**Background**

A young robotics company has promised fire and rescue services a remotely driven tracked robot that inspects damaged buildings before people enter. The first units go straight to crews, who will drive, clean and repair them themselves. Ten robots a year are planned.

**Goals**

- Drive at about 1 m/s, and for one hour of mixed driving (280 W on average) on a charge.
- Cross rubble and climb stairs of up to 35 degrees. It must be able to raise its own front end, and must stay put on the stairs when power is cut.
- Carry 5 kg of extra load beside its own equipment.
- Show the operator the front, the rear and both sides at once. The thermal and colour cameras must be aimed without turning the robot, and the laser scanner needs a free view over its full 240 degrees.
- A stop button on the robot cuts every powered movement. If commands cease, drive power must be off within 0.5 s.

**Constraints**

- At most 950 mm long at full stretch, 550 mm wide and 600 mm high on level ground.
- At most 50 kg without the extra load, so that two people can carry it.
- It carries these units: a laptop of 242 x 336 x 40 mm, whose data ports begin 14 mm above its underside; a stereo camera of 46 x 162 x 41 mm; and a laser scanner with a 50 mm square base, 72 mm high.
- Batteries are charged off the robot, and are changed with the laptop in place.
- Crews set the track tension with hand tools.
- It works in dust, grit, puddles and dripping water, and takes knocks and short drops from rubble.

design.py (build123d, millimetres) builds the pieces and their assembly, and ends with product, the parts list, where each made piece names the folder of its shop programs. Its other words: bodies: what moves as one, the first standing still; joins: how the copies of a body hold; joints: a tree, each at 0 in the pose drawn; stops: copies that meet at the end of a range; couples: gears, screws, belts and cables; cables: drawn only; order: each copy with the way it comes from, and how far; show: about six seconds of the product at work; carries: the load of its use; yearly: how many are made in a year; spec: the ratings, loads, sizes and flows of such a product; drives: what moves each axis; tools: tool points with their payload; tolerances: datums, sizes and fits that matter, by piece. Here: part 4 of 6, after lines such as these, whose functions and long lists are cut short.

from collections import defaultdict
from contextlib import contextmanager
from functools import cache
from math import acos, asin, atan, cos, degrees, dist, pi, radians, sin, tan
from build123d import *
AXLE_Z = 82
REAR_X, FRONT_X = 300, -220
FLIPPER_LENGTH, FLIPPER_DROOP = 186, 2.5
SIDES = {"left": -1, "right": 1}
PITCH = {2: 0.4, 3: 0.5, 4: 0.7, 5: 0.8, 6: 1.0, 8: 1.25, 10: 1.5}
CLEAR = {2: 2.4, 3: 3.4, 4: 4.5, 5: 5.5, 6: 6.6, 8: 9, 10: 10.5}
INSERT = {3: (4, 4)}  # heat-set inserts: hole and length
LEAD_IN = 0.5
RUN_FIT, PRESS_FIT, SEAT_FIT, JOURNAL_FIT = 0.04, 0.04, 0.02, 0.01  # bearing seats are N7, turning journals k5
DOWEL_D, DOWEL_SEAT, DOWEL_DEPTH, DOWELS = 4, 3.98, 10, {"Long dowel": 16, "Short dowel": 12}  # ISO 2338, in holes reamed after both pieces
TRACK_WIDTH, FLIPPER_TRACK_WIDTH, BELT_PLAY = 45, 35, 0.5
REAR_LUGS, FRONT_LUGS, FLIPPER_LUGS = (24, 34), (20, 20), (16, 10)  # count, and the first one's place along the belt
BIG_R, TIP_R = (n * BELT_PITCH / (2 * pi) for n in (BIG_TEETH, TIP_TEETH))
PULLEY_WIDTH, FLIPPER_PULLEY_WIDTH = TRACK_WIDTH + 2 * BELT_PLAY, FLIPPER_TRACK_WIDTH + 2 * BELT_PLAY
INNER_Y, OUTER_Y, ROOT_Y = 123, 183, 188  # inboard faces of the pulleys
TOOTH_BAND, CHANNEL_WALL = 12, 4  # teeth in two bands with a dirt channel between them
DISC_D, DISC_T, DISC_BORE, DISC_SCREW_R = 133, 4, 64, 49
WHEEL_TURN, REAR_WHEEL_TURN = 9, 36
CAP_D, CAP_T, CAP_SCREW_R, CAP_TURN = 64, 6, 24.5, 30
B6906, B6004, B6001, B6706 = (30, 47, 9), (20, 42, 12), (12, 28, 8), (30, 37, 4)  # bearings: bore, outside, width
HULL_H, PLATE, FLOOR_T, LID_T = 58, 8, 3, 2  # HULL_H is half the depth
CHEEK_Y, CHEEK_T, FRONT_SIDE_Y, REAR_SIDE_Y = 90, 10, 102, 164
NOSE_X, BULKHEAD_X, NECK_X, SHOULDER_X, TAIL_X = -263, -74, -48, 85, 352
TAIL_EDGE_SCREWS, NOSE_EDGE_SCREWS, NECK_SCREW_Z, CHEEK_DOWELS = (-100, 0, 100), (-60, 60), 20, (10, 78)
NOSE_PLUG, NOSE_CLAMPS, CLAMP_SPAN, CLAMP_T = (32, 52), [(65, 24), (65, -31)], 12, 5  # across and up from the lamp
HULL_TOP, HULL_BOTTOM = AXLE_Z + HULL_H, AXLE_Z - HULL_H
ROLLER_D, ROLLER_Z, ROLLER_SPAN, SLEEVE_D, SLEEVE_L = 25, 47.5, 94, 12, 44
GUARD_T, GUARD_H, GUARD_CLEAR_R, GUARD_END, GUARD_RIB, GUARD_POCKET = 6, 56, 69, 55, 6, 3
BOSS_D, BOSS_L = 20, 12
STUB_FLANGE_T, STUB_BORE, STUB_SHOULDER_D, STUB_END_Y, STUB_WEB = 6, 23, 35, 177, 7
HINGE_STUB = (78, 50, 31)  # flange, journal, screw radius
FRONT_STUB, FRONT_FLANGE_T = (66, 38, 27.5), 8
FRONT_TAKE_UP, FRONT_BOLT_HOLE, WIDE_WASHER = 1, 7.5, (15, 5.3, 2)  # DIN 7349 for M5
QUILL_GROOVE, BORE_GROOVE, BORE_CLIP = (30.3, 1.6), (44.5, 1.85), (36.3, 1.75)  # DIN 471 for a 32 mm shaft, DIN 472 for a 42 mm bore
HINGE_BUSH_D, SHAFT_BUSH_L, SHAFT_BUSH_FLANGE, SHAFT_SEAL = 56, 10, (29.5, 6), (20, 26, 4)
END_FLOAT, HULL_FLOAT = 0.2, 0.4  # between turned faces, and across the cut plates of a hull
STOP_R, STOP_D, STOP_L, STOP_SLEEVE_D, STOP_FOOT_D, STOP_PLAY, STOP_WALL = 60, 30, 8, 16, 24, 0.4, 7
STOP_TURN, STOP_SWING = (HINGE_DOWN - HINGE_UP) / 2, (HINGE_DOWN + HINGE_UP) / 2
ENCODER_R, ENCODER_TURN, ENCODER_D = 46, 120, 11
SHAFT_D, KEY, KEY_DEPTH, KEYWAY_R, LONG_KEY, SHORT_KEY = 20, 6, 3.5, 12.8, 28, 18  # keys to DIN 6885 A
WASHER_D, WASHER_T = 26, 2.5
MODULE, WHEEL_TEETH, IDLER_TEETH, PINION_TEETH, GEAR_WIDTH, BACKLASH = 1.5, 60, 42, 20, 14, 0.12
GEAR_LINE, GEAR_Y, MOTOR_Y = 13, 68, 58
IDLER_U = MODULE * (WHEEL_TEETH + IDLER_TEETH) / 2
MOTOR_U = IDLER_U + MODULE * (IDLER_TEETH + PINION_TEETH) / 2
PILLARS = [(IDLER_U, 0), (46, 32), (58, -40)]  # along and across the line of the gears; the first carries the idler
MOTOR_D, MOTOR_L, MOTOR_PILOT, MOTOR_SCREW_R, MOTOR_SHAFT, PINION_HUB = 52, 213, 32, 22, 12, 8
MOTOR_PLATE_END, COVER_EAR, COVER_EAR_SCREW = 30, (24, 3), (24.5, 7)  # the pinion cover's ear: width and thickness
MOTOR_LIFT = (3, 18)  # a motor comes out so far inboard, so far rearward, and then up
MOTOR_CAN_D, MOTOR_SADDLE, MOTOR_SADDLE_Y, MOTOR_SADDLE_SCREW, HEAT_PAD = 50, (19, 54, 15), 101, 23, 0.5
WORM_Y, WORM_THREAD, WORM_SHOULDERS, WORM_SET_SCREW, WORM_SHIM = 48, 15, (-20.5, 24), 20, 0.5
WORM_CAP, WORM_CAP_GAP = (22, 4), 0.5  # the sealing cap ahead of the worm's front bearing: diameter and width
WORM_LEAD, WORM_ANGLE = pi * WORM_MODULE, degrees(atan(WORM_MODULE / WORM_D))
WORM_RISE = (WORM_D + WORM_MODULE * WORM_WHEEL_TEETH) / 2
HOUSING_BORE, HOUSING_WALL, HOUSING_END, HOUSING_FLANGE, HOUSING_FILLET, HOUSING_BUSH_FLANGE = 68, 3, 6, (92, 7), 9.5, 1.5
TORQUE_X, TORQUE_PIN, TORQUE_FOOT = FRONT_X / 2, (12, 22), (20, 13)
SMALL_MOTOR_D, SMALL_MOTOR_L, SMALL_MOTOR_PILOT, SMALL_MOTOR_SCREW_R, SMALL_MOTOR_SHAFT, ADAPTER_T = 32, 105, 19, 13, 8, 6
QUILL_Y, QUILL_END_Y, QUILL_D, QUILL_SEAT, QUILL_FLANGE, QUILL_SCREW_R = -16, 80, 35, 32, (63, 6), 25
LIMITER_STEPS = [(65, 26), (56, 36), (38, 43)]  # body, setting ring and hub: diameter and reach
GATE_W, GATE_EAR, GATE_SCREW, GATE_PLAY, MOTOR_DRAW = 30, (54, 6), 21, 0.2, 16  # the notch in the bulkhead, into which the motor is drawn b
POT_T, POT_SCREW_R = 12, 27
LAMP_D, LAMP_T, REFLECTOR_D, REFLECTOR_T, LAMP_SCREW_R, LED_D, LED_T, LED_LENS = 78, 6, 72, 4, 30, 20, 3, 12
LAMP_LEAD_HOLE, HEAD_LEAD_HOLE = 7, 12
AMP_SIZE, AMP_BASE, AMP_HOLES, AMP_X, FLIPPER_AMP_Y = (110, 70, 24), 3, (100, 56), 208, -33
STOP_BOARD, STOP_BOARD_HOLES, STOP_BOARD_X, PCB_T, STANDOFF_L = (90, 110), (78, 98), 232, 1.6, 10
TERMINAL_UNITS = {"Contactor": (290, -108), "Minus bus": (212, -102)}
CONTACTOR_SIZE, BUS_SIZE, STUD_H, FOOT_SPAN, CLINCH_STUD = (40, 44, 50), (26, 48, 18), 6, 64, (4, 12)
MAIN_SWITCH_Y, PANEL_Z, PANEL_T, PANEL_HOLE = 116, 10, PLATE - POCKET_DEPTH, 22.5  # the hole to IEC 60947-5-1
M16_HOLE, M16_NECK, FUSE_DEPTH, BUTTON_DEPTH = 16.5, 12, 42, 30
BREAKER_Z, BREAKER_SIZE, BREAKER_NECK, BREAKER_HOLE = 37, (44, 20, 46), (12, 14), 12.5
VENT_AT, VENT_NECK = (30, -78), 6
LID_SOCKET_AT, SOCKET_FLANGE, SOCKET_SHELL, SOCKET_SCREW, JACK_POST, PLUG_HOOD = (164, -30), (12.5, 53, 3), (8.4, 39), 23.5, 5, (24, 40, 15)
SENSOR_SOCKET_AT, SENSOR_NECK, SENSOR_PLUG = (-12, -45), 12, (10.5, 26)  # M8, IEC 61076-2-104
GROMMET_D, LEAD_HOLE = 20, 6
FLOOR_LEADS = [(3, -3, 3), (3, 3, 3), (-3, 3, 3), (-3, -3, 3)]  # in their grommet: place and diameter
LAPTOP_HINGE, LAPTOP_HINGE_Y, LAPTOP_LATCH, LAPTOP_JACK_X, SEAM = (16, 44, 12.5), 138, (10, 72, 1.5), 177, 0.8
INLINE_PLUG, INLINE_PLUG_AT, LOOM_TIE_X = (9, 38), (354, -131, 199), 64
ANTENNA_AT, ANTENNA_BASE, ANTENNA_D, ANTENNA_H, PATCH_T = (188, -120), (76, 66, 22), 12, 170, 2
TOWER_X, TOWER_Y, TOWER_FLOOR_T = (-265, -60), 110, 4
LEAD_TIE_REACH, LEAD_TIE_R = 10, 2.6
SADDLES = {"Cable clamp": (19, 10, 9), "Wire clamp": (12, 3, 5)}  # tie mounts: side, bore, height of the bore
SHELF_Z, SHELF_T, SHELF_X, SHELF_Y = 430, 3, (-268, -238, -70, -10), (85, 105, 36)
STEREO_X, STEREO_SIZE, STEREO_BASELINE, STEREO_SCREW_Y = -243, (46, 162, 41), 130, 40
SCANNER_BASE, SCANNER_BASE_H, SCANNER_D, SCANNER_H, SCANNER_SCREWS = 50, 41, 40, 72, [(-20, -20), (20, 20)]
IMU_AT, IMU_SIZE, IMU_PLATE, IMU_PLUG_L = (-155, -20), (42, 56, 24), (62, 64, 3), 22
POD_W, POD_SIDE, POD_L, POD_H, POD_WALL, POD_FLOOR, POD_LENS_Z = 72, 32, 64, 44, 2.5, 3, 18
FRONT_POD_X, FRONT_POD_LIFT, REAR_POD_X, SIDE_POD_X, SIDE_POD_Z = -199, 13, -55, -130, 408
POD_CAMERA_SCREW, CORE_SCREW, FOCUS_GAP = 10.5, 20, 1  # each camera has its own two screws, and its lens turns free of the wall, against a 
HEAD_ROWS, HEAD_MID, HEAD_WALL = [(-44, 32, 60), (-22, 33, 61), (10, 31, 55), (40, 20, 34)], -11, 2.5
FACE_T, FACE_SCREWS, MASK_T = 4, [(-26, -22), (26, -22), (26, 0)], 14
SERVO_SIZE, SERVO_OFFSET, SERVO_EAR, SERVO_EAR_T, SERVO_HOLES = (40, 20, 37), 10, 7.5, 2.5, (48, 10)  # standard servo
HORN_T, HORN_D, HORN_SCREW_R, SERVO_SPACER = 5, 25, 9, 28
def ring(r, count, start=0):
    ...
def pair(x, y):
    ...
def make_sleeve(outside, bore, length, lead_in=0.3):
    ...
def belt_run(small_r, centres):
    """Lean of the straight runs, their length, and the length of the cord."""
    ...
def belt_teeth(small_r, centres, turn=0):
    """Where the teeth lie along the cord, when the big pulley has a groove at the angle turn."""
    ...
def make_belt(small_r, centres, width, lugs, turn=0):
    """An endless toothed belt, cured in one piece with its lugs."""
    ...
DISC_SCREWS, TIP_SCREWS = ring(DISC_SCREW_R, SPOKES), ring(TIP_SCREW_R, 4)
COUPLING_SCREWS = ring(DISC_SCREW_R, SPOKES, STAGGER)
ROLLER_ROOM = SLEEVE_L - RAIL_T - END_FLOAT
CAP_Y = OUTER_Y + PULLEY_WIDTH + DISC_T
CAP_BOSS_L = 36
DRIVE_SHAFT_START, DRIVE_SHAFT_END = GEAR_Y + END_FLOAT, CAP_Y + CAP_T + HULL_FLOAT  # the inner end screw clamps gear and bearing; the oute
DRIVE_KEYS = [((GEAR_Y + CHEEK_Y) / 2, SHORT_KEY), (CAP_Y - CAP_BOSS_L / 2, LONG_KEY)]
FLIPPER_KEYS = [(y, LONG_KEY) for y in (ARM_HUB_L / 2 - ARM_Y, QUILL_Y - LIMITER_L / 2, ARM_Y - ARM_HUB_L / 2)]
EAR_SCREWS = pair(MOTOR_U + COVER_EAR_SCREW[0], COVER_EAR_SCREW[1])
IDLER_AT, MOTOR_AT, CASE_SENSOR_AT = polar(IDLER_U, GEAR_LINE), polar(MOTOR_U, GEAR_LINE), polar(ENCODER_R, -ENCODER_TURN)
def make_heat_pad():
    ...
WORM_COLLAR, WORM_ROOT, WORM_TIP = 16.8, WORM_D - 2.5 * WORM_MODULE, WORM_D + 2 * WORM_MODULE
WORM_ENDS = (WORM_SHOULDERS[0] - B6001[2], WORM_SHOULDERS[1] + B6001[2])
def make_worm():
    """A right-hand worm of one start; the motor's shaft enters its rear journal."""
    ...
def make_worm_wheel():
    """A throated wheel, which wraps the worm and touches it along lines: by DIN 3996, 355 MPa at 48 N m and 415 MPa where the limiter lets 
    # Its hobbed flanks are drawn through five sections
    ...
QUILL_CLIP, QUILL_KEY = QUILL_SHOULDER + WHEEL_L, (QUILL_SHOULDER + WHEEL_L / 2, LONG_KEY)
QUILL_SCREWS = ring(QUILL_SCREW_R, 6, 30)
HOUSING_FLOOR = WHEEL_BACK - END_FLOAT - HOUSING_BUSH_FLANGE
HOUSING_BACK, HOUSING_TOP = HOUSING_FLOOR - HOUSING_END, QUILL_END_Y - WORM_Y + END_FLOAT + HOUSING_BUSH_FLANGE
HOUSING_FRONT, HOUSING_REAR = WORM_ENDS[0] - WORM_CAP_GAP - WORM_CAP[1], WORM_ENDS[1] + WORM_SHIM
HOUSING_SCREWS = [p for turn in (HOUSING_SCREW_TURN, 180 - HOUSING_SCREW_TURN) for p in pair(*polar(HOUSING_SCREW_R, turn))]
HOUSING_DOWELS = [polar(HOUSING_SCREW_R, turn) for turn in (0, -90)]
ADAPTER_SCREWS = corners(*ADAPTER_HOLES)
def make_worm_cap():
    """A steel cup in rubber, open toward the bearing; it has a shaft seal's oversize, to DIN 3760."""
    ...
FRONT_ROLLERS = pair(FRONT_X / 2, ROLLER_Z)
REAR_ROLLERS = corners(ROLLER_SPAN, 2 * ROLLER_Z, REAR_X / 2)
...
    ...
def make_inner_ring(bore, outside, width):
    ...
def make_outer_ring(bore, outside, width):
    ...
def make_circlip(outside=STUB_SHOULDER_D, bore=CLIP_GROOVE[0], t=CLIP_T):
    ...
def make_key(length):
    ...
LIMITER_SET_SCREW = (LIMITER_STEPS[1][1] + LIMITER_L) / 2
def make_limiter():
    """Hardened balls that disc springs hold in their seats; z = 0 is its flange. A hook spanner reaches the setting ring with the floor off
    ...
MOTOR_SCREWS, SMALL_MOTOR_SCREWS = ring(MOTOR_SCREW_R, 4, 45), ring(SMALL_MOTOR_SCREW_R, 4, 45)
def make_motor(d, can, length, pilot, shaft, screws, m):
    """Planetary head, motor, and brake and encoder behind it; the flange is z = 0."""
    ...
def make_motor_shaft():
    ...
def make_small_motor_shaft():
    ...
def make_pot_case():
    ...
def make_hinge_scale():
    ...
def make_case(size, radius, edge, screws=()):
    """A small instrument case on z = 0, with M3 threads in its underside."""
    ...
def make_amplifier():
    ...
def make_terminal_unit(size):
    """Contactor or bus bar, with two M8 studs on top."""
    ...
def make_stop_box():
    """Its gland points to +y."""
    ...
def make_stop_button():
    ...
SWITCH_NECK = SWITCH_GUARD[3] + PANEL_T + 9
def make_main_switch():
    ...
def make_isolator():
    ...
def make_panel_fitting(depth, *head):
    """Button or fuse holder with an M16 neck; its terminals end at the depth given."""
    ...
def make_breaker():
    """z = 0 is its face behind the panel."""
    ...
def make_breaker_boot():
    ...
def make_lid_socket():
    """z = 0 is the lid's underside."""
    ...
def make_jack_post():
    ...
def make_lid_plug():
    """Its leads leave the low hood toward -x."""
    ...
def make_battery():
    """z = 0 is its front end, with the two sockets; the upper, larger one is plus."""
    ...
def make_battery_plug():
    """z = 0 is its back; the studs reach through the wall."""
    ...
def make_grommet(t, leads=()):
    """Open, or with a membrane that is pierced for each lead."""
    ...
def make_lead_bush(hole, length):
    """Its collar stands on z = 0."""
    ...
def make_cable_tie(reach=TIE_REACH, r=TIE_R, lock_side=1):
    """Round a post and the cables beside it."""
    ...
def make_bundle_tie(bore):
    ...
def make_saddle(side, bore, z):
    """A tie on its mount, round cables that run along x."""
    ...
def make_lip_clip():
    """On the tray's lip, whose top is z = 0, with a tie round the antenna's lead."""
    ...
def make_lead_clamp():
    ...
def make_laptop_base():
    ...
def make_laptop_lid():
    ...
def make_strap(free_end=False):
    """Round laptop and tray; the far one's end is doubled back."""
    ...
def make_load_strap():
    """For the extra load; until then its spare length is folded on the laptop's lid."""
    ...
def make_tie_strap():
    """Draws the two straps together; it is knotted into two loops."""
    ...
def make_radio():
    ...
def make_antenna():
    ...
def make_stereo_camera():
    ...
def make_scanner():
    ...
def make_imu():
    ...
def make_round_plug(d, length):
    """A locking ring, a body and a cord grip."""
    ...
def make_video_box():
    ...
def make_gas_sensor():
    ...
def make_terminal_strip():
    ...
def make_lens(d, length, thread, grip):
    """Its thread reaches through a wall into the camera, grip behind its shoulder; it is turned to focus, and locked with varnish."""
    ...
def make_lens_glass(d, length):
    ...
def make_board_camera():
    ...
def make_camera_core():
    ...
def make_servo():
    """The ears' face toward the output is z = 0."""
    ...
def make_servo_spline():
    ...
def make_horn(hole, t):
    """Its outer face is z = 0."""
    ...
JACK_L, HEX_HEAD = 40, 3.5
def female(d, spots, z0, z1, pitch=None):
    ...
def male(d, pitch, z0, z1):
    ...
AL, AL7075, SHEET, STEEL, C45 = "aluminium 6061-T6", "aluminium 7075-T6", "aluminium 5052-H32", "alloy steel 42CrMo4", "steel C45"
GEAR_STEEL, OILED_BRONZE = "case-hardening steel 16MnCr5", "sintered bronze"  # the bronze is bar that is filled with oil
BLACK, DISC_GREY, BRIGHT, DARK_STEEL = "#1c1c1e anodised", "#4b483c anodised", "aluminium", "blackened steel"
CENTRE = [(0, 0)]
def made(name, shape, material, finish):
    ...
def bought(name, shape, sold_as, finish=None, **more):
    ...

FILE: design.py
made("Rear side", make_rear_side, AL, BLACK)
made("Right rear side", make_right_rear_side, AL, BLACK)
made("Left cheek", make_cheek, AL, BLACK)
made("Right cheek", make_right_cheek, AL, BLACK)
made("Rear floor", make_rear_floor, SHEET, BLACK)
made("Rear lid", make_rear_lid, SHEET, "#2c3338 anodised")
made("Deck strip", make_deck_strip, SHEET, "#4a5056 anodised")
made("Rear gasket", make_rear_gasket, "foam", "black foam")
made("Front floor", make_front_floor, SHEET, BLACK)
made("Front gasket", make_front_gasket, "foam", "black foam")
made("Lamp body", make_lamp_body, AL, BLACK)
made("Reflector", make_reflector, AL, BRIGHT)
made("Battery cover", make_battery_cover, SHEET, BRIGHT)
made("Battery shelf", make_battery_shelf, SHEET, BRIGHT)
made("Battery hatch", make_hatch, SHEET, BLACK)
made("Hatch pad", make_hatch_pad, "foam", "black foam")
made("Hatch stop", make_hatch_stop, SHEET, BRIGHT)
made("Switch guard", make_switch_guard, AL, BLACK)
made("Battery pad", make_battery_pad, "foam", "dark grey foam")
made("Tray", make_tray, SHEET, BRIGHT)
made("Tray post", make_tray_post, AL, BRIGHT)
made("Laptop pad", make_laptop_pad, "foam", "black foam")
made("Tower floor", make_tower_floor, SHEET, BRIGHT)
made("Post", make_post, AL, BRIGHT)
made("Post foot", make_post_foot, AL, BRIGHT)
made("Shelf", make_shelf, SHEET, BRIGHT)
made("Roof", make_roof, SHEET, BRIGHT)
made("Roof post", make_roof_post, AL, BRIGHT)
made("Sensor seat", make_imu_plate, SHEET, BRIGHT)
made("Board rack", make_rack, SHEET, BRIGHT)
made("Pod bracket", make_pod_bracket, SHEET, BRIGHT)
made("Stop bracket", make_stop_bracket, SHEET, BRIGHT)
made("Camera pod", make_pod, "PA12", "black plastic")
made("Pod spacer", lambda: make_spacer(FRONT_POD_LIFT), AL, BRIGHT)
made("Board spacer", lambda: make_spacer(BOARD_GAP), AL, BRIGHT)
made("Rack spacer", lambda: make_spacer(RACK_GAP), AL, BRIGHT)
made("Servo spacer", make_servo_spacer, AL, BRIGHT)
made("Pan plate", make_pan_plate, AL, BRIGHT)
made("Pan hub", make_pan_hub, AL, BRIGHT)
made("Pan post", make_pan_post, AL, BRIGHT)
made("Nut bar", make_nut_bar, AL, BRIGHT)
made("Sensor board", make_sensor_board, "FR4", "green")
made("Control board", make_control_board, "FR4", "green")
made("Power board", make_power_board, "FR4", "green")
made("Stop board", make_stop_board, "FR4", "green")
made("Pod board", make_pod_board, "FR4", "green")
made("Yoke", make_yoke, SHEET, "#77786a anodised")
made("Pivot bush", make_pivot_bush, "acetal (POM)", "black plastic")
made("Head shell", make_head_shell, "PA12", "black plastic")
made("Head face", make_head_face, "PA12", "black plastic")
made("Head mask", make_head_mask, "PA12", "silver paint")

BELT = dict(finish="#33353a rubber", material="rubber")
bought("Rear belt", lambda: make_belt(BIG_R, REAR_X, TRACK_WIDTH, REAR_LUGS), "track belt 45 T10/1000, steel cords, nylon-faced teeth, with 24 vulcanised lugs", grams=560, **BELT)
bought("Front belt", lambda: make_belt(BIG_R, -FRONT_X, TRACK_WIDTH, FRONT_LUGS), "track belt 45 T10/840, steel cords, nylon-faced teeth, with 20 vulcanised lugs", grams=470, **BELT)
bought("Flipper belt", lambda: make_belt(TIP_R, FLIPPER_LENGTH, FLIPPER_TRACK_WIDTH, FLIPPER_LUGS, FLIPPER_DROOP), "track belt 35 T10/700, steel cords, nylon-faced teeth, with 16 vulcanised lugs", grams=300, **BELT)
for kind, sizes, sold_as, more in (("Wheel", B6906, "ball bearing 6906-2RS, 30 x 47 x 9", dict(finish="steel", material="bearing steel 100Cr6")), ("Drive", B6004, "BEARING 6004", {}), ("Tip", B6001, "BEARING 6001", {}),
                                   ("Worm", B6001, "angular-contact ball bearing 7001, 12 x 28 x 8", dict(finish="steel", material="bearing steel 100Cr6")),
                                   ("Pan", B6706, "ball bearing 6706-2RS, 30 x 37 x 4", dict(finish="steel", material="bearing steel 100Cr6"))):
    bought(f"{kind} bearing inner", lambda sizes=sizes: make_inner_ring(*sizes), sold_as, **more)
    bought(f"{kind} bearing outer", lambda sizes=sizes: make_outer_ring(*sizes), sold_as, **more)
bought("Circlip", make_circlip, "circlip DIN 471 30 x 1.5", DARK_STEEL, material="spring steel", flexible=True)
bought("Quill circlip", lambda: make_circlip(QUILL_SEAT + 6, QUILL_GROOVE[0]), "circlip DIN 471 32 x 1.5", DARK_STEEL, material="spring steel", flexible=True)
bought("Bore circlip", lambda: make_circlip(BORE_GROOVE[0], *BORE_CLIP), "circlip DIN 472 42 x 1.75", DARK_STEEL, material="spring steel", flexible=True)
bought("Worm", make_worm, "worm of module 2, one start, 22 mm, case-hardened and ground, with 12 mm journals", "steel", material=GEAR_STEEL,
       threads=[{"male": False, "d": 5, "pitch": PITCH[5], "from": [0, WORM_COLLAR / 2, WORM_SET_SCREW], "to": [0, SMALL_MOTOR_SHAFT / 2, WORM_SET_SCREW]}])
bought("Worm wheel", make_worm_wheel, "throated worm wheel of module 2, 30 teeth, CuSn12Ni, with hub, bore 32 and keyway", "bronze", material="phosphor bronze")
bought("Worm shim", lambda: make_sleeve(B6001[1], B6001[1] - 6, WORM_SHIM, 0.05), "shim ring DIN 988 22 x 28, chosen in steps of 0.05 for no play", "steel", material="spring steel")
bought("Worm cap", make_worm_cap, "rubber-covered sealing cap VK {} x {}".format(*WORM_CAP), "black rubber", material="rubber NBR")
bought("Shaft seal", lambda: make_turned((SHAFT_D - 0.3, SHAFT_SEAL[2] - 1), (SHAFT_D + 2, 0), (SHAFT_SEAL[1] + 0.1, 0), (SHAFT_SEAL[1] + 0.1, SHAFT_SEAL[2]), (SHAFT_D - 0.3, SHAFT_SEAL[2])),
       "lip seal G 20 x 26 x 4", "black rubber", material="rubber NBR")
bought("Heat pad", make_heat_pad, "self-adhesive thermal gap pad 0.5 mm, 3 W/m K", "grey rubber", material="silicone")
for name, length in DOWELS.items():
    bought(name, lambda length=length: make_sleeve(DOWEL_D, 0, length, 0.4), f"ISO2338 {DOWEL_D}x{length}")
bought("Long key", lambda: make_key(LONG_KEY), "parallel key DIN 6885 A 6 x 6 x 28", "steel", material=C45)
bought("Short key", lambda: make_key(SHORT_KEY), "parallel key DIN 6885 A 6 x 6 x 18", "steel", material=C45)
bought("Torque limiter", make_limiter, "ball-detent torque limiter in light alloy, 40 to 80 N m, set to 65, ratcheting, bore 20 with keyway", "dark grey paint", material="aluminium", grams=400,
       threads=female(5, [(x, -y) for x, y in QUILL_SCREWS], 0, 12) + [{"male": False, "d": 5, "pitch": PITCH[5], "from": [0, LIMITER_STEPS[-1][0] / 2, LIMITER_SET_SCREW], "to": [0, SHAFT_D / 2, LIMITER_SET_SCREW]}])
DRIVE_MOTOR = "brushless motor 24 V 365 W, 0.6 N m at 5800 rpm, with 12:1 gearhead, spring-applied brake and encoder"
FLIPPER_MOTOR = "brushless motor 24 V 75 W, 0.1 N m at 6900 rpm, with 51:1 gearhead and encoder"
bought("Drive motor", lambda: make_motor(MOTOR_D, MOTOR_CAN_D, MOTOR_L, MOTOR_PILOT - RUN_FIT, MOTOR_SHAFT, MOTOR_SCREWS, 4), DRIVE_MOTOR, "dark grey paint", material="steel", grams=1750, threads=female(4, MOTOR_SCREWS, 0, -10))
bought("Drive motor shaft", make_motor_shaft, DRIVE_MOTOR, "steel", material="steel", grams=37)
bought("Flipper motor", lambda: make_motor(SMALL_MOTOR_D, SMALL_MOTOR_D - 2, SMALL_MOTOR_L, SMALL_MOTOR_PILOT - RUN_FIT, SMALL_MOTOR_SHAFT, SMALL_MOTOR_SCREWS, 3), FLIPPER_MOTOR, "dark grey paint", material="steel", grams=430,
       threads=female(3, SMALL_MOTOR_SCREWS, 0, -10))
bought("Flipper motor shaft", make_small_motor_shaft, FLIPPER_MOTOR, "steel", material="steel", grams=6)
bought("Angle sensor", make_pot_case, "hollow-shaft potentiometer 10 k, 20 mm bore", "blue plastic", material="PA6", grams=25)
bought("Angle sensor rotor", lambda: make_turned((SHAFT_D - 0.08, 2.1), (25.8, 2.1), (25.8, POT_T), (SHAFT_D - 0.08, POT_T)), "hollow-shaft potentiometer 10 k, 20 mm bore", "black plastic", material="PA6", grams=5)
bought("Hinge sensor", lambda: make_turned((0, 0.5 - CHEEK_T), (8, 0.5 - CHEEK_T), (8, 0), (ENCODER_D, 0), (ENCODER_D, 5), (0, 5)), "magnetic read head M8, 5 V", "stainless steel", material="steel", grams=10, threads=male(8, 1.25, 0, 0.5 - CHEEK_T))
bought("Hinge scale", make_hinge_scale, "self-adhesive magnetic scale segment", "black plastic", material="PA6", grams=3)
bought("Amplifier", make_amplifier, "brushless servo amplifier 10 to 50 V, 20 A continuous, 45 A peak, with brake output", "#24468c paint", material="aluminium", grams=230)
bought("Battery", make_battery, "hard-cased lithium-polymer pack 11.1 V 16 Ah 100 A, keyed, with balancing protection circuit, fuse, thermistor and pull tab", "blue plastic", material="ABS", grams=1080)
bought("Battery plug", make_battery_plug, "polarised blind-mate battery plug, 2 poles, 100 A", "black plastic", material="PA6", grams=22, threads=female(3, PLUG_SCREWS, 0, 6))
bought("Contactor", lambda: make_terminal_unit(CONTACTOR_SIZE), "DC contactor 100 A, coil 24 V 3 W", "black plastic", material="PA6", grams=210)
bought("Minus bus", lambda: make_terminal_unit(BUS_SIZE), "bus bar with two studs, 100 A", "black plastic", material="PA6", grams=45)
BREAKER = "thermal circuit breaker 32 V 100 A, push to reset, with M12 neck and sealing boot"
bought("Main breaker", make_breaker, BREAKER, "black plastic", material="PA6", grams=85, threads=male(BREAKER_NECK[0], 1, 0, BREAKER_NECK[1]))
bought("Breaker boot", make_breaker_boot, BREAKER, "black plastic", material="PA6", grams=5, threads=female(BREAKER_NECK[0], CENTRE, 0, BREAKER_NECK[1] - PLATE + 1, 1))
for name, amps in (("Flipper fuse", 15), ("Logic fuse", 5)):
    bought(name, lambda: make_panel_fitting(FUSE_DEPTH, (21, 0), (21, 3), (18, 3), (18, 13, 1), (0, 13)), f"sealed panel fuse holder M16 with screw cap, and fuse 6.3 x 32, 32 V {amps} A", "black plastic",
           material="PA6", grams=14, threads=male(16, 1, 0, -M16_NECK))
STOP_STATION = "emergency-stop station, latching 40 mm mushroom, normally closed, 24 V 6 A, with gland"
bought("Stop button", make_stop_button, STOP_STATION, "red plastic", material="PA6", grams=30)
bought("Stop box", make_stop_box, STOP_STATION, "#e8c71c plastic", material="PC", grams=125, threads=female(4, STOP_BOX_SCREWS, 0, 9))
bought("Main switch", make_main_switch, "knob of a battery isolator, with M22 neck", "black plastic", material="PA6", grams=20, threads=male(22, 1, 0, -SWITCH_NECK))
bought("Main contacts", make_isolator, "battery isolator switch 48 V 100 A, with two M8 studs", "grey plastic", material="PA6", grams=120, threads=female(22, CENTRE, 0, 10, 1))
bought("Start button", lambda: make_panel_fitting(BUTTON_DEPTH, (19, 0), (19, 2.5, 1), (0, 2.5)), "sealed flat push button M16, 24 V 1 A", "stainless steel", material="stainless steel 304", grams=14,
       threads=male(16, 1, 0, -M16_NECK))
bought("Vent", lambda: make_turned((8, -VENT_NECK), (16, -VENT_NECK), (16, 0), (22, 0), (22, 6), (20, 9, 1.5), (0, 9), (0, 5), (8, 5)), "pressure-equalising vent plug M16 with membrane", "#dfe4f2 plastic", material="PA6",
       grams=4, threads=male(16, 1, 0, -VENT_NECK))
bought("Panel nut", lambda: make_nut(16, 19, 3), "panel nut M16 x 1", "nickel", material="brass", threads=female(16, CENTRE, 0, 3, 1))
bought("Lid socket", make_lid_socket, "sealed combination D-sub socket 17W2, two contacts of 20 A and fifteen of 5 A", "nickel", material="zinc", grams=18, threads=female(3, SOCKET_SCREWS, 0, -SOCKET_FLANGE[2]))
bought("Jack post", make_jack_post, "D-sub jack post M3", "nickel", material="brass", threads=male(3, PITCH[3], 0, -LID_T - SOCKET_FLANGE[2]) + female(3, CENTRE, JACK_POST, 1))
bought("Lid plug", make_lid_plug, "combination D-sub plug 17W2 in a low angled hood with cord grip", "black plastic", material="PA6", grams=24)
bought("Sensor socket", lambda: make_turned((0, -10), (12, -10, 1), (12, 0), (8, 0), (8, SENSOR_NECK), (0, SENSOR_NECK)), "panel socket M8, 3 poles", "nickel", material="brass", grams=6, threads=male(8, 1, 0, SENSOR_NECK))
bought("Socket nut", lambda: make_nut(8, 11, 2.5), "panel nut M8 x 1", "nickel", material="brass", threads=female(8, CENTRE, 0, 2.5, 1))
bought("Sensor plug", lambda: make_turned((8, 0), (SENSOR_PLUG[0], 0), (SENSOR_PLUG[0], 16), (6, SENSOR_PLUG[1]), (0, SENSOR_PLUG[1]), (0, 7), (8, 7)), "moulded plug M8, 3 poles", "black plastic", material="PA6", grams=4,
       threads=female(8, CENTRE, 0, 7, 1))
bought("Floor grommet", lambda: make_grommet(TOWER_FLOOR_T, FLOOR_LEADS), f"membrane grommet, pierced for each lead, for a 20 mm hole in {TOWER_FLOOR_T} mm", "black rubber", material="rubber")
bought("Shelf grommet", lambda: make_grommet(SHELF_T), f"cable grommet 15 mm, for a 20 mm hole in {SHELF_T} mm", "black rubber", material="rubber")
bought("Lead grommet", lambda: make_lead_bush(LEAD_HOLE, TOWER_FLOOR_T + 1), "push-in grommet 3 mm", "black rubber", material="rubber")
bought("Lamp grommet", lambda: make_lead_bush(LAMP_LEAD_HOLE, PLATE), "push-in grommet 4 mm", "black rubber", material="rubber")
bought("Head grommet", lambda: make_lead_bush(HEAD_LEAD_HOLE, HEAD_WALL), "push-in grommet 9 mm", "black rubber", material="rubber")
bought("Lamp LED", lambda: make_turned((0, 0), (LED_D, 0), (LED_D, LED_T), (LED_LENS, LED_T), (LED_LENS, LED_T + 6, 2.5), (0, LED_T + 6)), "LED module 5 V 2 W with lens", "#8d98a6 plastic", material="aluminium", grams=6)
bought("Laptop base", make_laptop_base, "laptop computer with its own battery", "#33363b plastic", material="ABS", grams=1750)
bought("Laptop lid", make_laptop_lid, "laptop computer with its own battery", "#23255e plastic", material="ABS", grams=650)
bought("Laptop hinge", lambda: make_case(LAPTOP_HINGE, 3, 2.5), "laptop computer with its own battery", "silver paint", material="ABS", grams=4)
bought("Strap", make_strap, "hook-and-loop strap 20 x 650", "#a9c85c fabric", material="fabric", grams=14)
bought("Far strap", lambda: make_strap(free_end=True), "hook-and-loop strap 20 x 730", "#a9c85c fabric", material="fabric", grams=16)
bought("Load strap", make_load_strap, "hook-and-loop strap 20 x 1000", "#a9c85c fabric", material="fabric", grams=22)
bought("Tie strap", make_tie_strap, "hook-and-loop strap 20 x 400", "#a9c85c fabric", material="fabric", grams=9)
bought("Radio", make_radio, "radio modem 5 V 1 W", "#33393d plastic", material="ABS", grams=90)
bought("Radio plug", lambda: make_round_plug(10, 17), "radio modem 5 V 1 W", "nickel", material="brass", grams=5)
bought("Antenna", make_antenna, "wireless LAN desk antenna 2.4 GHz", "white plastic", material="ABS", grams=90)
bought("Inline plug", lambda: make_sleeve(INLINE_PLUG[0], 3.5, INLINE_PLUG[1], 2), "moulded sleeve over the coupling of a coaxial lead", "grey plastic", material="PA6")
bought("Antenna patch", lambda: make_pad(96, 50, PATCH_T), "self-adhesive hook-and-loop tape 50 mm", "black plastic", material="PA6", grams=4)
bought("Stereo camera", make_stereo_camera, "stereo camera 12 V 2.5 W", "#e2b422 paint", material="aluminium", grams=360, threads=female(3, pair(0, STEREO_SCREW_Y), 0, 7))
bought("Stereo lens", lambda: make_turned((0, 0), (13, 0), (13, 6), (9, 6), (8, 4.5), (0, 5)), "stereo camera 12 V 2.5 W", "black plastic", material="glass", grams=5)

bought("Scanner", make_scanner, "laser scanner 240 degrees, USB, 5 V 2.5 W", "#26221c plastic", material="PC", grams=160, threads=female(3, SCANNER_SCREWS, 0, 7))
bought("Video box", make_video_box, "video server with 10 inputs, 12 V 4 W", "#26251f paint", material="aluminium", grams=120, threads=female(3, BOX_SCREWS, 0, 7))
bought("Inertial sensor", make_imu, "inertial measurement unit 5 V 0.4 W", "#f7861b plastic", material="ABS", grams=40)
bought("Inertial plug", lambda: make_round_plug(10, IMU_PLUG_L), "inertial measurement unit 5 V 0.4 W", "nickel", material="brass", grams=6)
bought("Gas sensor", make_gas_sensor, "carbon dioxide sensor 12 V 1 W", "#4d525c plastic", material="ABS", grams=80, threads=female(3, BOX_SCREWS, 0, 7))
bought("Terminal strip", make_terminal_strip, "terminal strip, 4 ways, 10 A", "white plastic", material="PA6", grams=15)
bought("Board camera", make_board_camera, "board camera 5 V 0.4 W", "black plastic", material="ABS", grams=7, threads=female(12, CENTRE, 0, -7, 0.5) + female(2, POD_CAMERA_SCREWS, 0, -5))
bought("Thermal camera", make_camera_core, "thermal camera core 5 V 1.5 W", "dark grey paint", material="aluminium", grams=75, threads=female(25, CENTRE, 0, -7, 0.5) + female(3, CORE_SCREWS, 0, -6))
bought("Colour camera", make_camera_core, "colour camera 5 V 1 W", "dark grey paint", material="aluminium", grams=50, threads=female(25, CENTRE, 0, -7, 0.5) + female(3, CORE_SCREWS, 0, -6))
for kind, sold_as, (d, length, thread, grip), grams in (("Pod", "wide-angle lens M12 x 0.5", (17, 19, 12, POD_WALL + FOCUS_GAP), 6), ("Thermal", "infrared lens M25 x 0.5", (33, 8, 25, FACE_T + FOCUS_GAP), 20),
                                                        ("Colour", "zoom lens M25 x 0.5", (35, 17, 25, FACE_T + FOCUS_GAP), 30)):
    bought(f"{kind} lens", lambda sizes=(d, length, thread, grip): make_lens(*sizes), sold_as, "black plastic", material="aluminium", grams=grams, threads=male(thread, 0.5, 0, -grip - 5))
    bought(f"{kind} lens glass", lambda sizes=(d, length): make_lens_glass(*sizes), sold_as, "clear", material="glass")
    bought(f"{kind} lens seal", lambda bore=thread + 0.2, outside=d - 2: make_turned((bore, 0), (outside, 0), (outside, FOCUS_GAP), (bore, FOCUS_GAP)),
           f"self-adhesive ring of closed-cell foam, {thread} x {d - 2} x 1.5", "black foam", material="foam")
bought("Thermometer", lambda: make_turned((0, 0), (12, 0), (12, 12), (9, 12), (8, 10), (0, 10)), "infrared thermometer 5 V 0.1 W, with voltage output", "black plastic", material="aluminium", grams=4)
SERVO = "standard servo 6 V, 0.3 N m continuous, 1 N m stall"
bought("Servo", make_servo, SERVO, "#85877b plastic", material="PA6", grams=52)
bought("Servo spline", make_servo_spline, SERVO, "brass", material="brass", grams=1.5, threads=female(3, CENTRE, SERVO_EAR + HORN_T - 1.5, SERVO_EAR - 3))
bought("Pan horn", lambda: make_horn(3, 3), "splined servo disc 25 mm, tapped M3", BRIGHT, material="aluminium", threads=female(3, HORN_SCREWS, 0, -3))
bought("Tilt horn", lambda: make_horn(CLEAR[3], 2), "splined servo disc 25 mm", BRIGHT, material="aluminium")
bought("Pivot pin", lambda: make_sleeve(PIVOT_D, 0, 22, 0.4), "ISO2338 6x22")
bought("Clinch stud", lambda: make_sleeve(CLINCH_STUD[0], 0, CLINCH_STUD[1]), "STUD M{}x{}".format(*CLINCH_STUD))
for name, length in (("Jack screw", JACK_L), ("Stub bolt", 16)):
    bought(name, lambda length=length: make_hex_bolt(length), f"ISO4017 M5x{length}", "stainless steel")
bought("Wide washer", lambda: make_sleeve(*WIDE_WASHER, 0.1), "thick washer DIN 7349 for M5", "stainless steel", material="stainless steel 304")
for m in LOCK_NUTS:
    bought(f"Lock nut M{m}", lambda m=m: make_lock_nut(m), f"ISO10511 M{m}", "stainless steel")
bought("Nut M5", lambda: make_nut(5, 8, 4.7), "ISO4032 M5", "stainless steel")
bought("Standoff", lambda: make_turned((3, 0), (CLINCH_HOLE, 0), (CLINCH_HOLE, STANDOFF_L), (3, STANDOFF_L)), f"STANDOFF M3x{STANDOFF_L}")
for m, (hole, length) in INSERT.items():
    bought(f"Insert M{m}", lambda m=m, hole=hole, length=length: make_turned((m, 0), (hole, 0), (hole, -length), (m, -length)), f"INSERT M{m}x{length}")
bought("Cable tie", make_cable_tie, "cable tie 4 x 100", "#e8cf1c plastic", material="PA6", flexible=True)
bought("Lead tie", lambda: make_cable_tie(LEAD_TIE_REACH, LEAD_TIE_R, -1), "cable tie 4 x 100", "black plastic", material="PA6", flexible=True)
for name, bore in (("Loom tie", 11), ("Pod tie", 4.2)):
    bought(name, lambda bore=bore: make_bundle_tie(bore), "cable tie 4 x 100", "#e8cf1c plastic", material="PA6", flexible=True)
for name, sizes in SADDLES.items():
    bought(name, lambda sizes=sizes: make_saddle(*sizes), f"self-adhesive tie mount {sizes[0]} x {sizes[0]} with cable tie", "white plastic", material="PA6")
bought("Lip clip", make_lip_clip, "edge clip for 2 mm sheet, with cable tie", "white plastic", material="PA6")
bought("Lead clamp", make_lead_clamp, "cable saddle 3 mm with two holes", "black plastic", material="PA6")

SCREW_KINDS = {"Cap": ("ISO4762", "stainless steel"), "Button": ("ISO7380", "stainless steel"), "Sunk": ("ISO10642", "stainless steel"),
               "Black button": ("ISO7380", DARK_STEEL), "Black sunk": ("ISO10642", DARK_STEEL), "Set": ("ISO4026", DARK_STEEL)}


# ======== Assembly, in the order of work

PLACES, BODIES, JOINS, ORDER, GROUPS, REAMED_TOGETHER = defaultdict(list), defaultdict(list), [], [], [], []
BENCHES = [ORDER]
OVER = Rot(180, 0, 0)
X, Y, Z = Vector(1, 0, 0), Vector(0, 1, 0), Vector(0, 0, 1)


def frame(origin, z_dir=Z, x_dir=X):
    return Location(Plane(origin, x_dir=x_dir, z_dir=z_dir))


def axle(s, x, y, turn=0):
    """On the axle line at x and y on side s, with z outward."""
    return frame((x, s * y, AXLE_Z), s * Y) * Rot(0, 0, turn)


ARM_WAY = Vector(-cos(radians(FLIPPER_DROOP)), 0, -sin(radians(FLIPPER_DROOP)))


def arm(s, y):
    """On the flipper pivot, with x along the arm."""
    return frame((FRONT_X, s * y, AXLE_Z), s * Y, ARM_WAY)


def lifted(place, z):
    return place * Pos(0, 0, z)


def outward(place):
    return Plane(place).z_dir


def spread(place, spots):
    return [place * Pos(x, y) for x, y in spots]


def copies(name, body, places):
    """Lists new copies of a piece on a body, and gives their names."""
    names = []
    for place in places if isinstance(places, list) else [places]:
        PLACES[name].append(place)
        names.append(f"{name}-{len(PLACES[name])}")
    BODIES[body] += names
    return names


def step(names, way=None, travel=60, **more):
    BENCHES[-1].append({"put": names, **({"from": [round(v, 5) for v in way], "travel": travel} if way else {}), **more})


def put(name, body, places, way=None, travel=60, **more):
    names = copies(name, body, places)
    step(names, way, travel, **more)
    return names if isinstance(places, list) else names[0]


def moves(*path):
    """Straight moves, from a piece's place outward."""
    return [[round(v, 4) for v in move] for move in path]


def join(a, b, how):
    JOINS.append([a, b, how])


@contextmanager
def group(name, way=None, travel=60, path=(), **more):
    """What is built aside, and then comes in from that way or along that path."""
    BENCHES.append([])
    yield
    GROUPS.append({"group": name, "steps": BENCHES.pop()})
    step([f"@{name}"], way, travel, **({"path": moves(*path)} if path else {}), **more)


def screws(kind, m, length, body, face, spots=CENTRE, **way):
    """Screws whose heads bear on a face. Those without a lock nut go in with medium-strength threadlocker."""
    name, (standard, finish) = f"{kind} screw M{m}x{length}", SCREW_KINDS[kind]
    bought(name, lambda: make_screw(standard, m, length), f"{standard} M{m}x{length}", finish)
    return put(name, body, spread(face, spots), None if way else outward(face), length + 15, **way)


def lock_nuts(m, body, face, spots):
    put(f"Lock nut M{m}", body, spread(face, spots), outward(face), 30)


def dowels(name, body, face, spots, *pieces):
    """Driven in flush with a face; pieces are the plates that each of them joins, which are drilled and reamed together once their screws are tight."""
    REAMED_TOGETHER.append([piece.rsplit("-", 1)[0] for piece in pieces])
    for dowel in put(name, body, spread(lifted(face, -DOWELS[name]), spots), outward(face), 30):
        for piece in pieces:
            join(dowel, piece, "press")


def studs(floor, body, spots):
    """Clinched in from below, flush with the belly."""
    for stud in put("Clinch stud", body, spread(Pos(0, 0, HULL_BOTTOM - FLOOR_T), spots), -Z, 20):
        join(stud, floor, "press")


def inserts(m, piece, body, face, spots):
    for copy in put(f"Insert M{m}", body, spread(face, spots), outward(face), 20):
        join(copy, piece, "press")


def unit(fixed, moving, place, way, travel=60, turn=0):
    """The two parts of a bought unit, each as (piece, body)."""
    names = copies(*fixed, place) + copies(*moving, place * Rot(0, 0, turn))
    step(names, way, travel)
    return names


def bearing(kind, housing, still, turning, place, way, travel=30):
    """A bearing, pressed into its housing if one is named; still is the body of its inner ring."""
    outer, inner = unit((f"{kind} bearing outer", turning), (f"{kind} bearing inner", still), place, way, travel)
    if housing:
        join(outer, housing, "press")
    return inner


def key(name, body, shaft, z, d=SHAFT_D, way=None):
    """Laid into its seat; where that lies in a bore, it comes in along the shaft first."""
    place, side = shaft * frame((d / 2 - KEY_DEPTH, 0, z), X, Z), Plane(shaft).x_dir
    return put(name, body, place, path=moves((KEY_DEPTH + LEAD_IN) * side, 60 * way)) if way else put(name, body, place, side, 20)


def end_washer(body, place):
    put("End washer", body, place, outward(place), 20)
    screws("Black button", 5, 12, body, lifted(place, WASHER_T))


def meshed(turn, teeth, next_teeth):
    """Angle of the next gear along the line of the gears."""
    return GEAR_LINE + 180 + 180 / next_teeth - (turn - GEAR_LINE) * teeth / next_teeth


NAMED = {}
IDLER_TURN = meshed(WHEEL_TURN, WHEEL_TEETH, IDLER_TEETH)
PINION_TURN = meshed(IDLER_TURN, IDLER_TEETH, PINION_TEETH)


def build_cheek(side, s):
    out, inside = s * Y, axle(s, 0, CHEEK_Y)
    cheek = NAMED[side, "cheek"] = put(f"{side.title()} cheek", "rear", inside)
    shoulder_at, saddle_at = frame((SHOULDER_X, s * SHOULDER_Y, AXLE_Z), X, out), axle(s, 0, MOTOR_SADDLE_Y) * Pos(MOTOR_AT[0], -MOTOR_AT[1])
    shoulder = NAMED[side, "shoulder"] = put("Shoulder" if s > 0 else "Left shoulder", "rear", shoulder_at, out)
    screws("Button", 4, 16, "rear", inside * OVER, SHOULDER_SCREWS)
    dowels("Long dowel", "rear", inside * OVER, SHOULDER_DOWELS, cheek, shoulder)
    saddle = put("Motor saddle", "rear", saddle_at, X)
    screws("Sunk", 4, 16, "rear", shoulder_at * OVER, [(x, -y) for x, y in SADDLE_SCREWS])
    join(put("Heat pad", "rear", saddle_at, X), saddle, "glue")
    NAMED[side, "stub"] = put("Hinge stub", "rear", inside, -out, 110)
    screws("Sunk", 5, 16, "rear", lifted(inside, -STUB_FLANGE_T) * OVER, ring(HINGE_STUB[2], 4, 45))
    stop = axle(s, 0, FRONT_SIDE_Y, -s * STOP_TURN) * Pos(STOP_R, 0)
    sleeve = put("Stop sleeve", "rear", stop, out)
    NAMED[side, "stop"] = put("Stop buffer", "rear", stop, out)
    join(NAMED[side, "stop"], sleeve, "press")
    screws("Button", 10, 20, "rear", lifted(stop, STOP_L + END_FLOAT))


def build_drive(side, s):
    """Into the dowelled hull."""
    out, drive, idler, stub = s * Y, f"{side} drive", f"{side} idler gear", NAMED[side, "stub"]
    inside, shaft_at, line = axle(s, 0, CHEEK_Y), axle(s, 0, 0, WHEEL_TURN), axle(s, 0, 0, GEAR_LINE)
    if s > 0:
        put("Hinge sensor", "rear", axle(s, 0, CHEEK_Y, -s * ENCODER_TURN) * Pos(ENCODER_R, 0) * OVER, -out)
    inner_ring = bearing("Drive", stub, drive, "rear", inside, -out)
    join(put("Bore circlip", "rear", inside * OVER, -out, 20), stub, "snap")
    join(inner_ring, put("Drive shaft", drive, shaft_at, out, 200), "press")
    key("Short key", drive, shaft_at, DRIVE_KEYS[0][0], way=-out)
    NAMED[side, "gear"] = put("Drive gear", drive, lifted(shaft_at, GEAR_Y), -out)
    end_washer(drive, lifted(shaft_at, GEAR_Y) * OVER)
    put("Gear pillar", "rear", spread(lifted(line, MOTOR_Y + PLATE), PILLARS), -out)
    idler_at = line * Pos(IDLER_U, 0, GEAR_Y) * Rot(0, 0, IDLER_TURN - GEAR_LINE)
    with group(f"{side} gear case", path=[-50 * out, 30 * X, 150 * Z]):
        put("Gear case", "rear", axle(s, 0, MOTOR_Y + PLATE))
        with group(f"{side} idler gear", path=[1.5 * out, -16 * Plane(line).x_dir, 40 * out]):
            NAMED[side, "idler"] = put("Idler gear", idler, idler_at)
            join(put("Idler bush", idler, idler_at, -out), NAMED[side, "idler"], "press")


def build_motor(side, s):
    """It is lowered into the finished hull, and comes out the same way once the lid and three screws are off, the upper motor first."""
    out, rotor, plate_at = s * Y, f"{side} motor", axle(s, 0, MOTOR_Y, GEAR_LINE)
    motor_at, cover_at = plate_at * Pos(MOTOR_U, 0), axle(s, 0, MOTOR_Y + PLATE)
    pinion_at = lifted(motor_at, GEAR_Y - MOTOR_Y) * Rot(0, 0, PINION_TURN - GEAR_LINE)
    rearward = Plane(plate_at).x_dir if s < 0 else X
    with group(f"{side} motor", path=[-MOTOR_LIFT[0] * out, MOTOR_LIFT[1] * rearward, 150 * Z]):
        put("Motor plate", "rear", plate_at)
        NAMED[side, "motor"] = unit(("Drive motor", "rear"), ("Drive motor shaft", rotor), motor_at, -out, turn=PINION_TURN - GEAR_LINE)
        screws("Sunk", 4, 16, "rear", lifted(motor_at, PLATE), MOTOR_SCREWS)
        NAMED[side, "pinion"] = put("Pinion", rotor, pinion_at, out)
        screws("Set", 4, 5, rotor, pinion_at * frame((0, MOTOR_SHAFT / 2 + 5, GEAR_WIDTH + PINION_HUB / 2), Y))
        put("Pinion cover", "rear", cover_at, out)
        screws("Button", 3, 10, "rear", lifted(plate_at, PLATE + COVER_EAR[1]), EAR_SCREWS)
    screws("Cap", 5, 40, "rear", plate_at * OVER, [(x, -y) for x, y in PILLARS])


TERMINALS = {name: Pos(*at, HULL_BOTTOM) * Rot(0, 0, 90) for name, at in TERMINAL_UNITS.items()}
BELLY, TAIL_AT = Pos(0, 0, HULL_BOTTOM - FLOOR_T) * OVER, frame((TAIL_X, 0, AXLE_Z), X, Y)
ISOLATOR_AT = TAIL_AT * Pos(MAIN_SWITCH_Y, PANEL_Z, -PANEL_T) * OVER
BREAKER_AT = TAIL_AT * Pos(0, BREAKER_Z, -PLATE)


def build_rear_hull():
    """The bare shell. A ground bar through both empty stubs holds them in line while the screws are drawn up and the dowels' holes are reamed."""
    floor, sides = put("Rear floor", "rear", Pos(0, 0, HULL_BOTTOM)), {}
    studs(floor, "rear", FLOOR_STUDS)
    for side, s in SIDES.items():
        with group(f"{side} cheek", s * Y, 200):
            build_cheek(side, s)
        screws("Button", 4, 10, "rear", frame((NECK_X - FLOOR_T, s * (CHEEK_Y + CHEEK_T / 2), AXLE_Z + NECK_SCREW_Z), -X, Y))
        sides[s] = put("Rear side" if s < 0 else "Right rear side", "rear", axle(s, 0, REAR_SIDE_Y), s * Y)
        screws("Button", 4, 16, "rear", axle(s, 0, REAR_OUT), SHOULDER_SCREWS)
    tail = put("Tail plate", "rear", lifted(TAIL_AT, -PLATE), Z, 130)
    for s in SIDES.values():
        screws("Button", 4, 16, "rear", axle(s, 0, REAR_OUT), end_screws(TAIL_MID, -s))
    screws("Button", 4, 10, "rear", BELLY, CHEEK_SCREWS + REAR_WALL_SCREWS)
    for side, s in SIDES.items():
        dowels("Short dowel", "rear", BELLY, [(x, y) for x, y in FLOOR_DOWELS if s * y < 0], floor, NAMED[side, "cheek"])
        for wall, spots in ((NAMED[side, "shoulder"], SHOULDER_DOWELS), (tail, TAIL_DOWELS)):
            dowels("Long dowel", "rear", axle(s, 0, REAR_OUT), spots, sides[s], wall)
    put("Stub nut", "rear", [axle(s, REAR_X, REAR_SIDE_Y) * OVER for s in SIDES.values()], Z, 80)
    screws("Cap", 5, 35, "rear", TAIL_AT, REAR_JACKS)


def spreader_bars(body, s, y, spots, span, rail_turns):
    """Rollers and slide rails on their sleeves, the guard plate, and the bolts through them all."""
    wall, out = axle(s, 0, y), s * Y
    put("Roller sleeve", body, spread(wall, spots), out, 80)
    for place in spread(lifted(wall, 0.3), spots):
        name = f"roller {len(PLACES['Roller']) + 1}"
        ROLLERS.append((name, body, place.position, put("Roller", name, place, out, 80)))
    put(f"{body.title()} rail", body, [wall * Pos(span / 2, 0, ROLLER_ROOM) * Rot(0, 0, turn) for turn in rail_turns], out)
    put(f"{body.title()} guard", body, wall * Pos(span / 2, 0, SLEEVE_L), out)
    put("Guard boss", body, spread(lifted(wall, SLEEVE_L + GUARD_T), spots), out)
    screws("Cap", 6, 70, body, lifted(wall, SLEEVE_L + GUARD_T + BOSS_L), spots)


ROLLERS = []
WORM_AT, WORM_BOX_AT = frame((FRONT_X, WORM_Y, AXLE_Z + WORM_RISE), X, Z), axle(1, FRONT_X, WORM_Y)
NOSE_AT, BULKHEAD_AT = frame((NOSE_X, 0, AXLE_Z), -X, -Y), frame((BULKHEAD_X, 0, AXLE_Z), X, Y)


def build_front_side(side, s):
    out, inside, outside = s * Y, axle(s, 0, FRONT_SIDE_Y), axle(s, 0, FRONT_OUT)
    with group(f"{side} front side", out, 200):
        plate = NAMED[side, "side"] = put("Front side" if s < 0 else "Right front side", "front", inside)
        join(put("Hinge bush", "front", inside, -out), plate, "press")
        stub = put("Front stub", "front", inside * Pos(FRONT_X, 0), -out, 100)
        put("Wide washer", "front", spread(outside, FRONT_STUB_BOLTS), out, 90)
        put("Stub bolt", "front", spread(lifted(outside, WIDE_WASHER[2]), FRONT_STUB_BOLTS), out, 90)  # an open spanner reaches them behind the wheel
        bush = put("Shaft bush", "front", axle(s, FRONT_X, STUB_END_Y) * OVER, out)
        join(bush, stub, "press")
        join(put("Shaft seal", "front", axle(s, FRONT_X, STUB_END_Y + SHAFT_BUSH_FLANGE[1] - LEAD_IN - SHAFT_SEAL[2]), out), bush, "press")
        torque = inside * Pos(TORQUE_X, 0) * OVER
        if s > 0:
            join(put("Hinge scale", "front", axle(s, 0, FRONT_SIDE_Y, -s * (ENCODER_TURN - STOP_TURN)) * OVER, -out), plate, "glue")
            put("Torque pin", "front", torque, -out)
            screws("Cap", 6, 30, "front", lifted(torque, TORQUE_PIN[1]))
        else:
            screws("Set", 6, 8, "front", torque)
            sensor = inside * Pos(FRONT_X, 0, -FRONT_FLANGE_T) * OVER
            NAMED["angle sensor"] = unit(("Angle sensor", "front"), ("Angle sensor rotor", "flipper"), sensor, -out)
            screws("Button", 3, 8, "front", lifted(sensor, 3), pair(0, POT_SCREW_R))


def build_worm_box():
    """On the flipper shaft, beside the dry torque limiter."""
    box, limiter_at, quill_at = WORM_BOX_AT, arm(-1, -QUILL_Y), arm(1, QUILL_Y)
    key("Long key", "flipper", arm(1, 0), FLIPPER_KEYS[1][0])
    put("Torque limiter", "flipper", limiter_at, -Y, 260)
    screws("Set", 5, 8, "flipper", limiter_at * frame((0, (SHAFT_D - RUN_FIT) / 2 + 8, LIMITER_SET_SCREW), Y))
    quill = put("Quill", "flipper", quill_at, Y, 280)
    screws("Cap", 5, 16, "flipper", lifted(quill_at, QUILL_FLANGE[1]), QUILL_SCREWS)
    with group("worm housing", Y, 260):
        housing = put("Worm housing", "front", box)
        join(put("Quill bush", "front", lifted(box, HOUSING_FLOOR) * OVER, Y, 70), housing, "press")
        front_ring = bearing("Worm", None, "worm", "front", lifted(WORM_AT, WORM_ENDS[0]), X, 90)
    key("Long key", "flipper", quill_at, QUILL_KEY[0], QUILL_SEAT, Y)
    put("Worm wheel", "flipper", arm(1, WORM_Y), Y, 220)
    join(put("Quill circlip", "flipper", lifted(quill_at, QUILL_CLIP), Y, 200), quill, "snap")
    with group("worm cover", Y, 200):
        cover = put("Worm cover", "front", lifted(box, HOUSING_TOP))
        join(put("Housing bush", "front", lifted(box, HOUSING_TOP), -Y), cover, "press")
    lid = lifted(box, HOUSING_TOP + HOUSING_END)
    screws("Button", 4, 12, "front", lid, HOUSING_SCREWS)
    dowels("Short dowel", "front", lid, HOUSING_DOWELS, cover, housing)
    with group("worm", X, 70, lead=round(WORM_LEAD, 4), at=list(WORM_AT.position)):
        worm = put("Worm", "worm", WORM_AT)
        join(bearing("Worm", None, "worm", "front", lifted(WORM_AT, WORM_SHOULDERS[1]), X), worm, "press")
    join(front_ring, worm, "press")
    join(put("Worm cap", "front", lifted(WORM_AT, HOUSING_FRONT), -X, 20), housing, "press")
    put("Worm shim", "front", lifted(WORM_AT, WORM_ENDS[1]), X)


def build_flipper_motor():
    """The box is filled with grease through the set screw's hole. In the finished hull the motor draws back into the bulkhead's notch and lifts out."""
    adapter = lifted(WORM_AT, HOUSING_REAR)
    with group("flipper motor", path=[MOTOR_DRAW * X, 60 * Z]):
        put("Motor adapter", "front", adapter)
        NAMED["flipper motor"] = unit(("Flipper motor", "front"), ("Flipper motor shaft", "worm"), lifted(adapter, ADAPTER_T) * OVER, X, turn=-90)
        screws("Sunk", 3, 12, "front", adapter * OVER, SMALL_MOTOR_SCREWS)
    screws("Cap", 4, 12, "front", lifted(adapter, ADAPTER_T), ADAPTER_SCREWS)
    screws("Set", 5, 6, "worm", WORM_AT * frame((0, SMALL_MOTOR_SHAFT / 2 + 5, WORM_SET_SCREW), Y), path=moves(-40 * Y, 60 * Z))
    screws("Set", 8, 8, "front", WORM_BOX_AT * Pos(WORM_SET_SCREW, -WORM_RISE, HOUSING_BACK) * OVER)


def build_front_hull():
    build_front_side("left", -1)
    with group("flipper shaft", Y, 400):
        join(NAMED["angle sensor"][1], put("Flipper shaft", "flipper", arm(1, 0)), "press")  # its sprung fingers grip the shaft
        build_worm_box()
        build_flipper_motor()
    build_front_side("right", 1)
    behind = lifted(NOSE_AT, -PLATE)
    with group("nose", -X, 60):
        nose = put("Nose plate", "front", behind)
        join(put("Lamp grommet", "front", behind * OVER, X), nose, "press")
        put("Lead clamp", "front", [behind * Pos(*at) * Rot(0, 0, -45) * OVER for at in NOSE_CLAMPS], X)
        screws("Cap", 4, 20, "front", NOSE_AT, CLAMP_SCREWS)
        lock_nuts(4, "front", lifted(behind, -CLAMP_T) * OVER, [(x, -y) for x, y in CLAMP_SCREWS])
        screws("Button", 3, 8, "front", NOSE_AT, NOSE_PLUGS)  # they shut two spare threads
        put("Lamp body", "front", NOSE_AT, -X)
        put("Lamp LED", "front", lifted(NOSE_AT, LAMP_T - LED_T), -X)
        put("Reflector", "front", lifted(NOSE_AT, LAMP_T), -X)
        screws("Sunk", 3, 16, "front", lifted(NOSE_AT, LAMP_T + REFLECTOR_T), LAMP_SCREWS)
    with group("bulkhead", Z, 140):
        bulkhead, amplifier = put("Bulkhead", "front", BULKHEAD_AT), BULKHEAD_AT * Pos(FLIPPER_AMP_Y, 0) * OVER
        put("Amplifier", "front", amplifier, -X)
        screws("Button", 4, 10, "front", lifted(amplifier, AMP_BASE), AMP_SCREWS)
        put("Gate", "front", BULKHEAD_AT * Pos(WORM_Y, WORM_RISE), Z)
        screws("Sunk", 3, 12, "front", frame((BULKHEAD_MID, WORM_Y, HULL_TOP), Z, Y), GATE_SCREWS)
    for side, s in SIDES.items():
        screws("Button", 4, 16, "front", axle(s, 0, FRONT_OUT), end_screws(NOSE_MID, -s) + BULKHEAD_SCREWS)
        for wall, spots in ((nose, FRONT_DOWELS[:2]), (bulkhead, FRONT_DOWELS[2:])):
            dowels("Long dowel", "front", axle(s, 0, FRONT_OUT), spots, NAMED[side, "side"], wall)
    screws("Cap", 4, 20, "front", NOSE_AT, FRONT_JACKS)
    put("Front floor", "front", Pos(0, 0, HULL_BOTTOM), -Z)
    screws("Button", 4, 10, "front", BELLY, FRONT_FLOOR_SCREWS)


def idler_wheel(body, still, place):
    """A pulley on two bearings, with its inboard disc."""
    out = outward(place)
    with group(f"{body} wheel", out, 140):
        pulley = put("Idler pulley", body, place)
        bearing("Wheel", pulley, still, body, lifted(place, -DISC_T), -out)
        bearing("Wheel", pulley, still, body, lifted(place, PULLEY_WIDTH + DISC_T - B6906[2]), out)
        put("Wheel disc", body, place * OVER, -out)
        screws("Black sunk", 4, 12, body, lifted(place * OVER, DISC_T), DISC_SCREWS)
    return pulley


def coupled_pulley(kind, body, wheel, y, length):
    """A second pulley, on a coupling outside the first; wheel gives the places along their axle."""
    out = outward(wheel(y))
    put(f"{kind} coupling", body, wheel(INNER_Y + PULLEY_WIDTH), out, 100)
    screws("Sunk", 4, length, body, wheel(y), DISC_SCREWS)
    pulley = put(f"{kind} pulley", body, wheel(y), out, 100)
    screws("Cap", 4, 20, body, wheel(y + TOOTH_BAND), COUPLING_SCREWS)
    return pulley


def track(name, body, place, out):
    return put(name, body, place, out, 140)


def build_running_gear(side, s):
    out, drive, front, rear = s * Y, f"{side} drive", f"{side} front idler", f"{side} rear idler"
    for body, still, x, stub in ((drive, "rear", 0, "Hinge stub"), (front, "front", FRONT_X, "Front stub")):
        NAMED[body] = idler_wheel(body, still, axle(s, x, INNER_Y, WHEEL_TURN))
        clip = put("Circlip", still, axle(s, x, INNER_Y + PULLEY_WIDTH + DISC_T), out, 20)
        join(clip, f"{stub}-{1 + (s > 0)}", "snap")
    spreader_bars("front", s, FRONT_OUT, FRONT_ROLLERS, FRONT_X, [90])
    NAMED[side, "front belt"] = track("Front belt", "front", axle(-1, FRONT_X, -s * (INNER_Y + PULLEY_WIDTH / 2)), out)
    hub = lambda y: axle(s, 0, y, WHEEL_TURN)
    key("Long key", drive, hub(0), DRIVE_KEYS[1][0])
    NAMED[side, "drive pulley"] = coupled_pulley("Drive", drive, hub, OUTER_Y, 25)
    idler = lambda y: axle(s, REAR_X, y, REAR_WHEEL_TURN)
    put("Rear stub", "rear", idler(REAR_OUT), out)
    NAMED[rear] = idler_wheel(rear, "rear", idler(OUTER_Y))
    put("Idler cap", "rear", idler(CAP_Y + END_FLOAT), out)
    screws("Cap", 8, 90, "rear", idler(CAP_Y + END_FLOAT + 3))
    spreader_bars("rear", s, REAR_OUT, REAR_ROLLERS, REAR_X, [90, -90])
    NAMED[side, "rear belt"] = track("Rear belt", "rear", axle(-1, 0, -s * (OUTER_Y + PULLEY_WIDTH / 2)), out)
    for body, place in ((drive, hub), (rear, idler)):
        put("Wheel disc", body, place(CAP_Y - DISC_T), out)
        screws("Black sunk", 4, 12, body, place(CAP_Y), DISC_SCREWS)
    put("Drive cap", drive, hub(CAP_Y - CAP_BOSS_L), out)
    screws("Button", 5, 16, drive, hub(CAP_Y + CAP_T), ring(CAP_SCREW_R, 4, CAP_TURN))
    end_washer(drive, hub(DRIVE_SHAFT_END))

def tip_turn():
    """Angle of the tip pulley at which its grooves meet the belt's teeth."""
    lean, run, _ = belt_run(TIP_R, FLIPPER_LENGTH)
    first = min(s for s in belt_teeth(TIP_R, FLIPPER_LENGTH, FLIPPER_DROOP) if s > run)
    return 90 - degrees(lean + (first - run) / TIP_R)
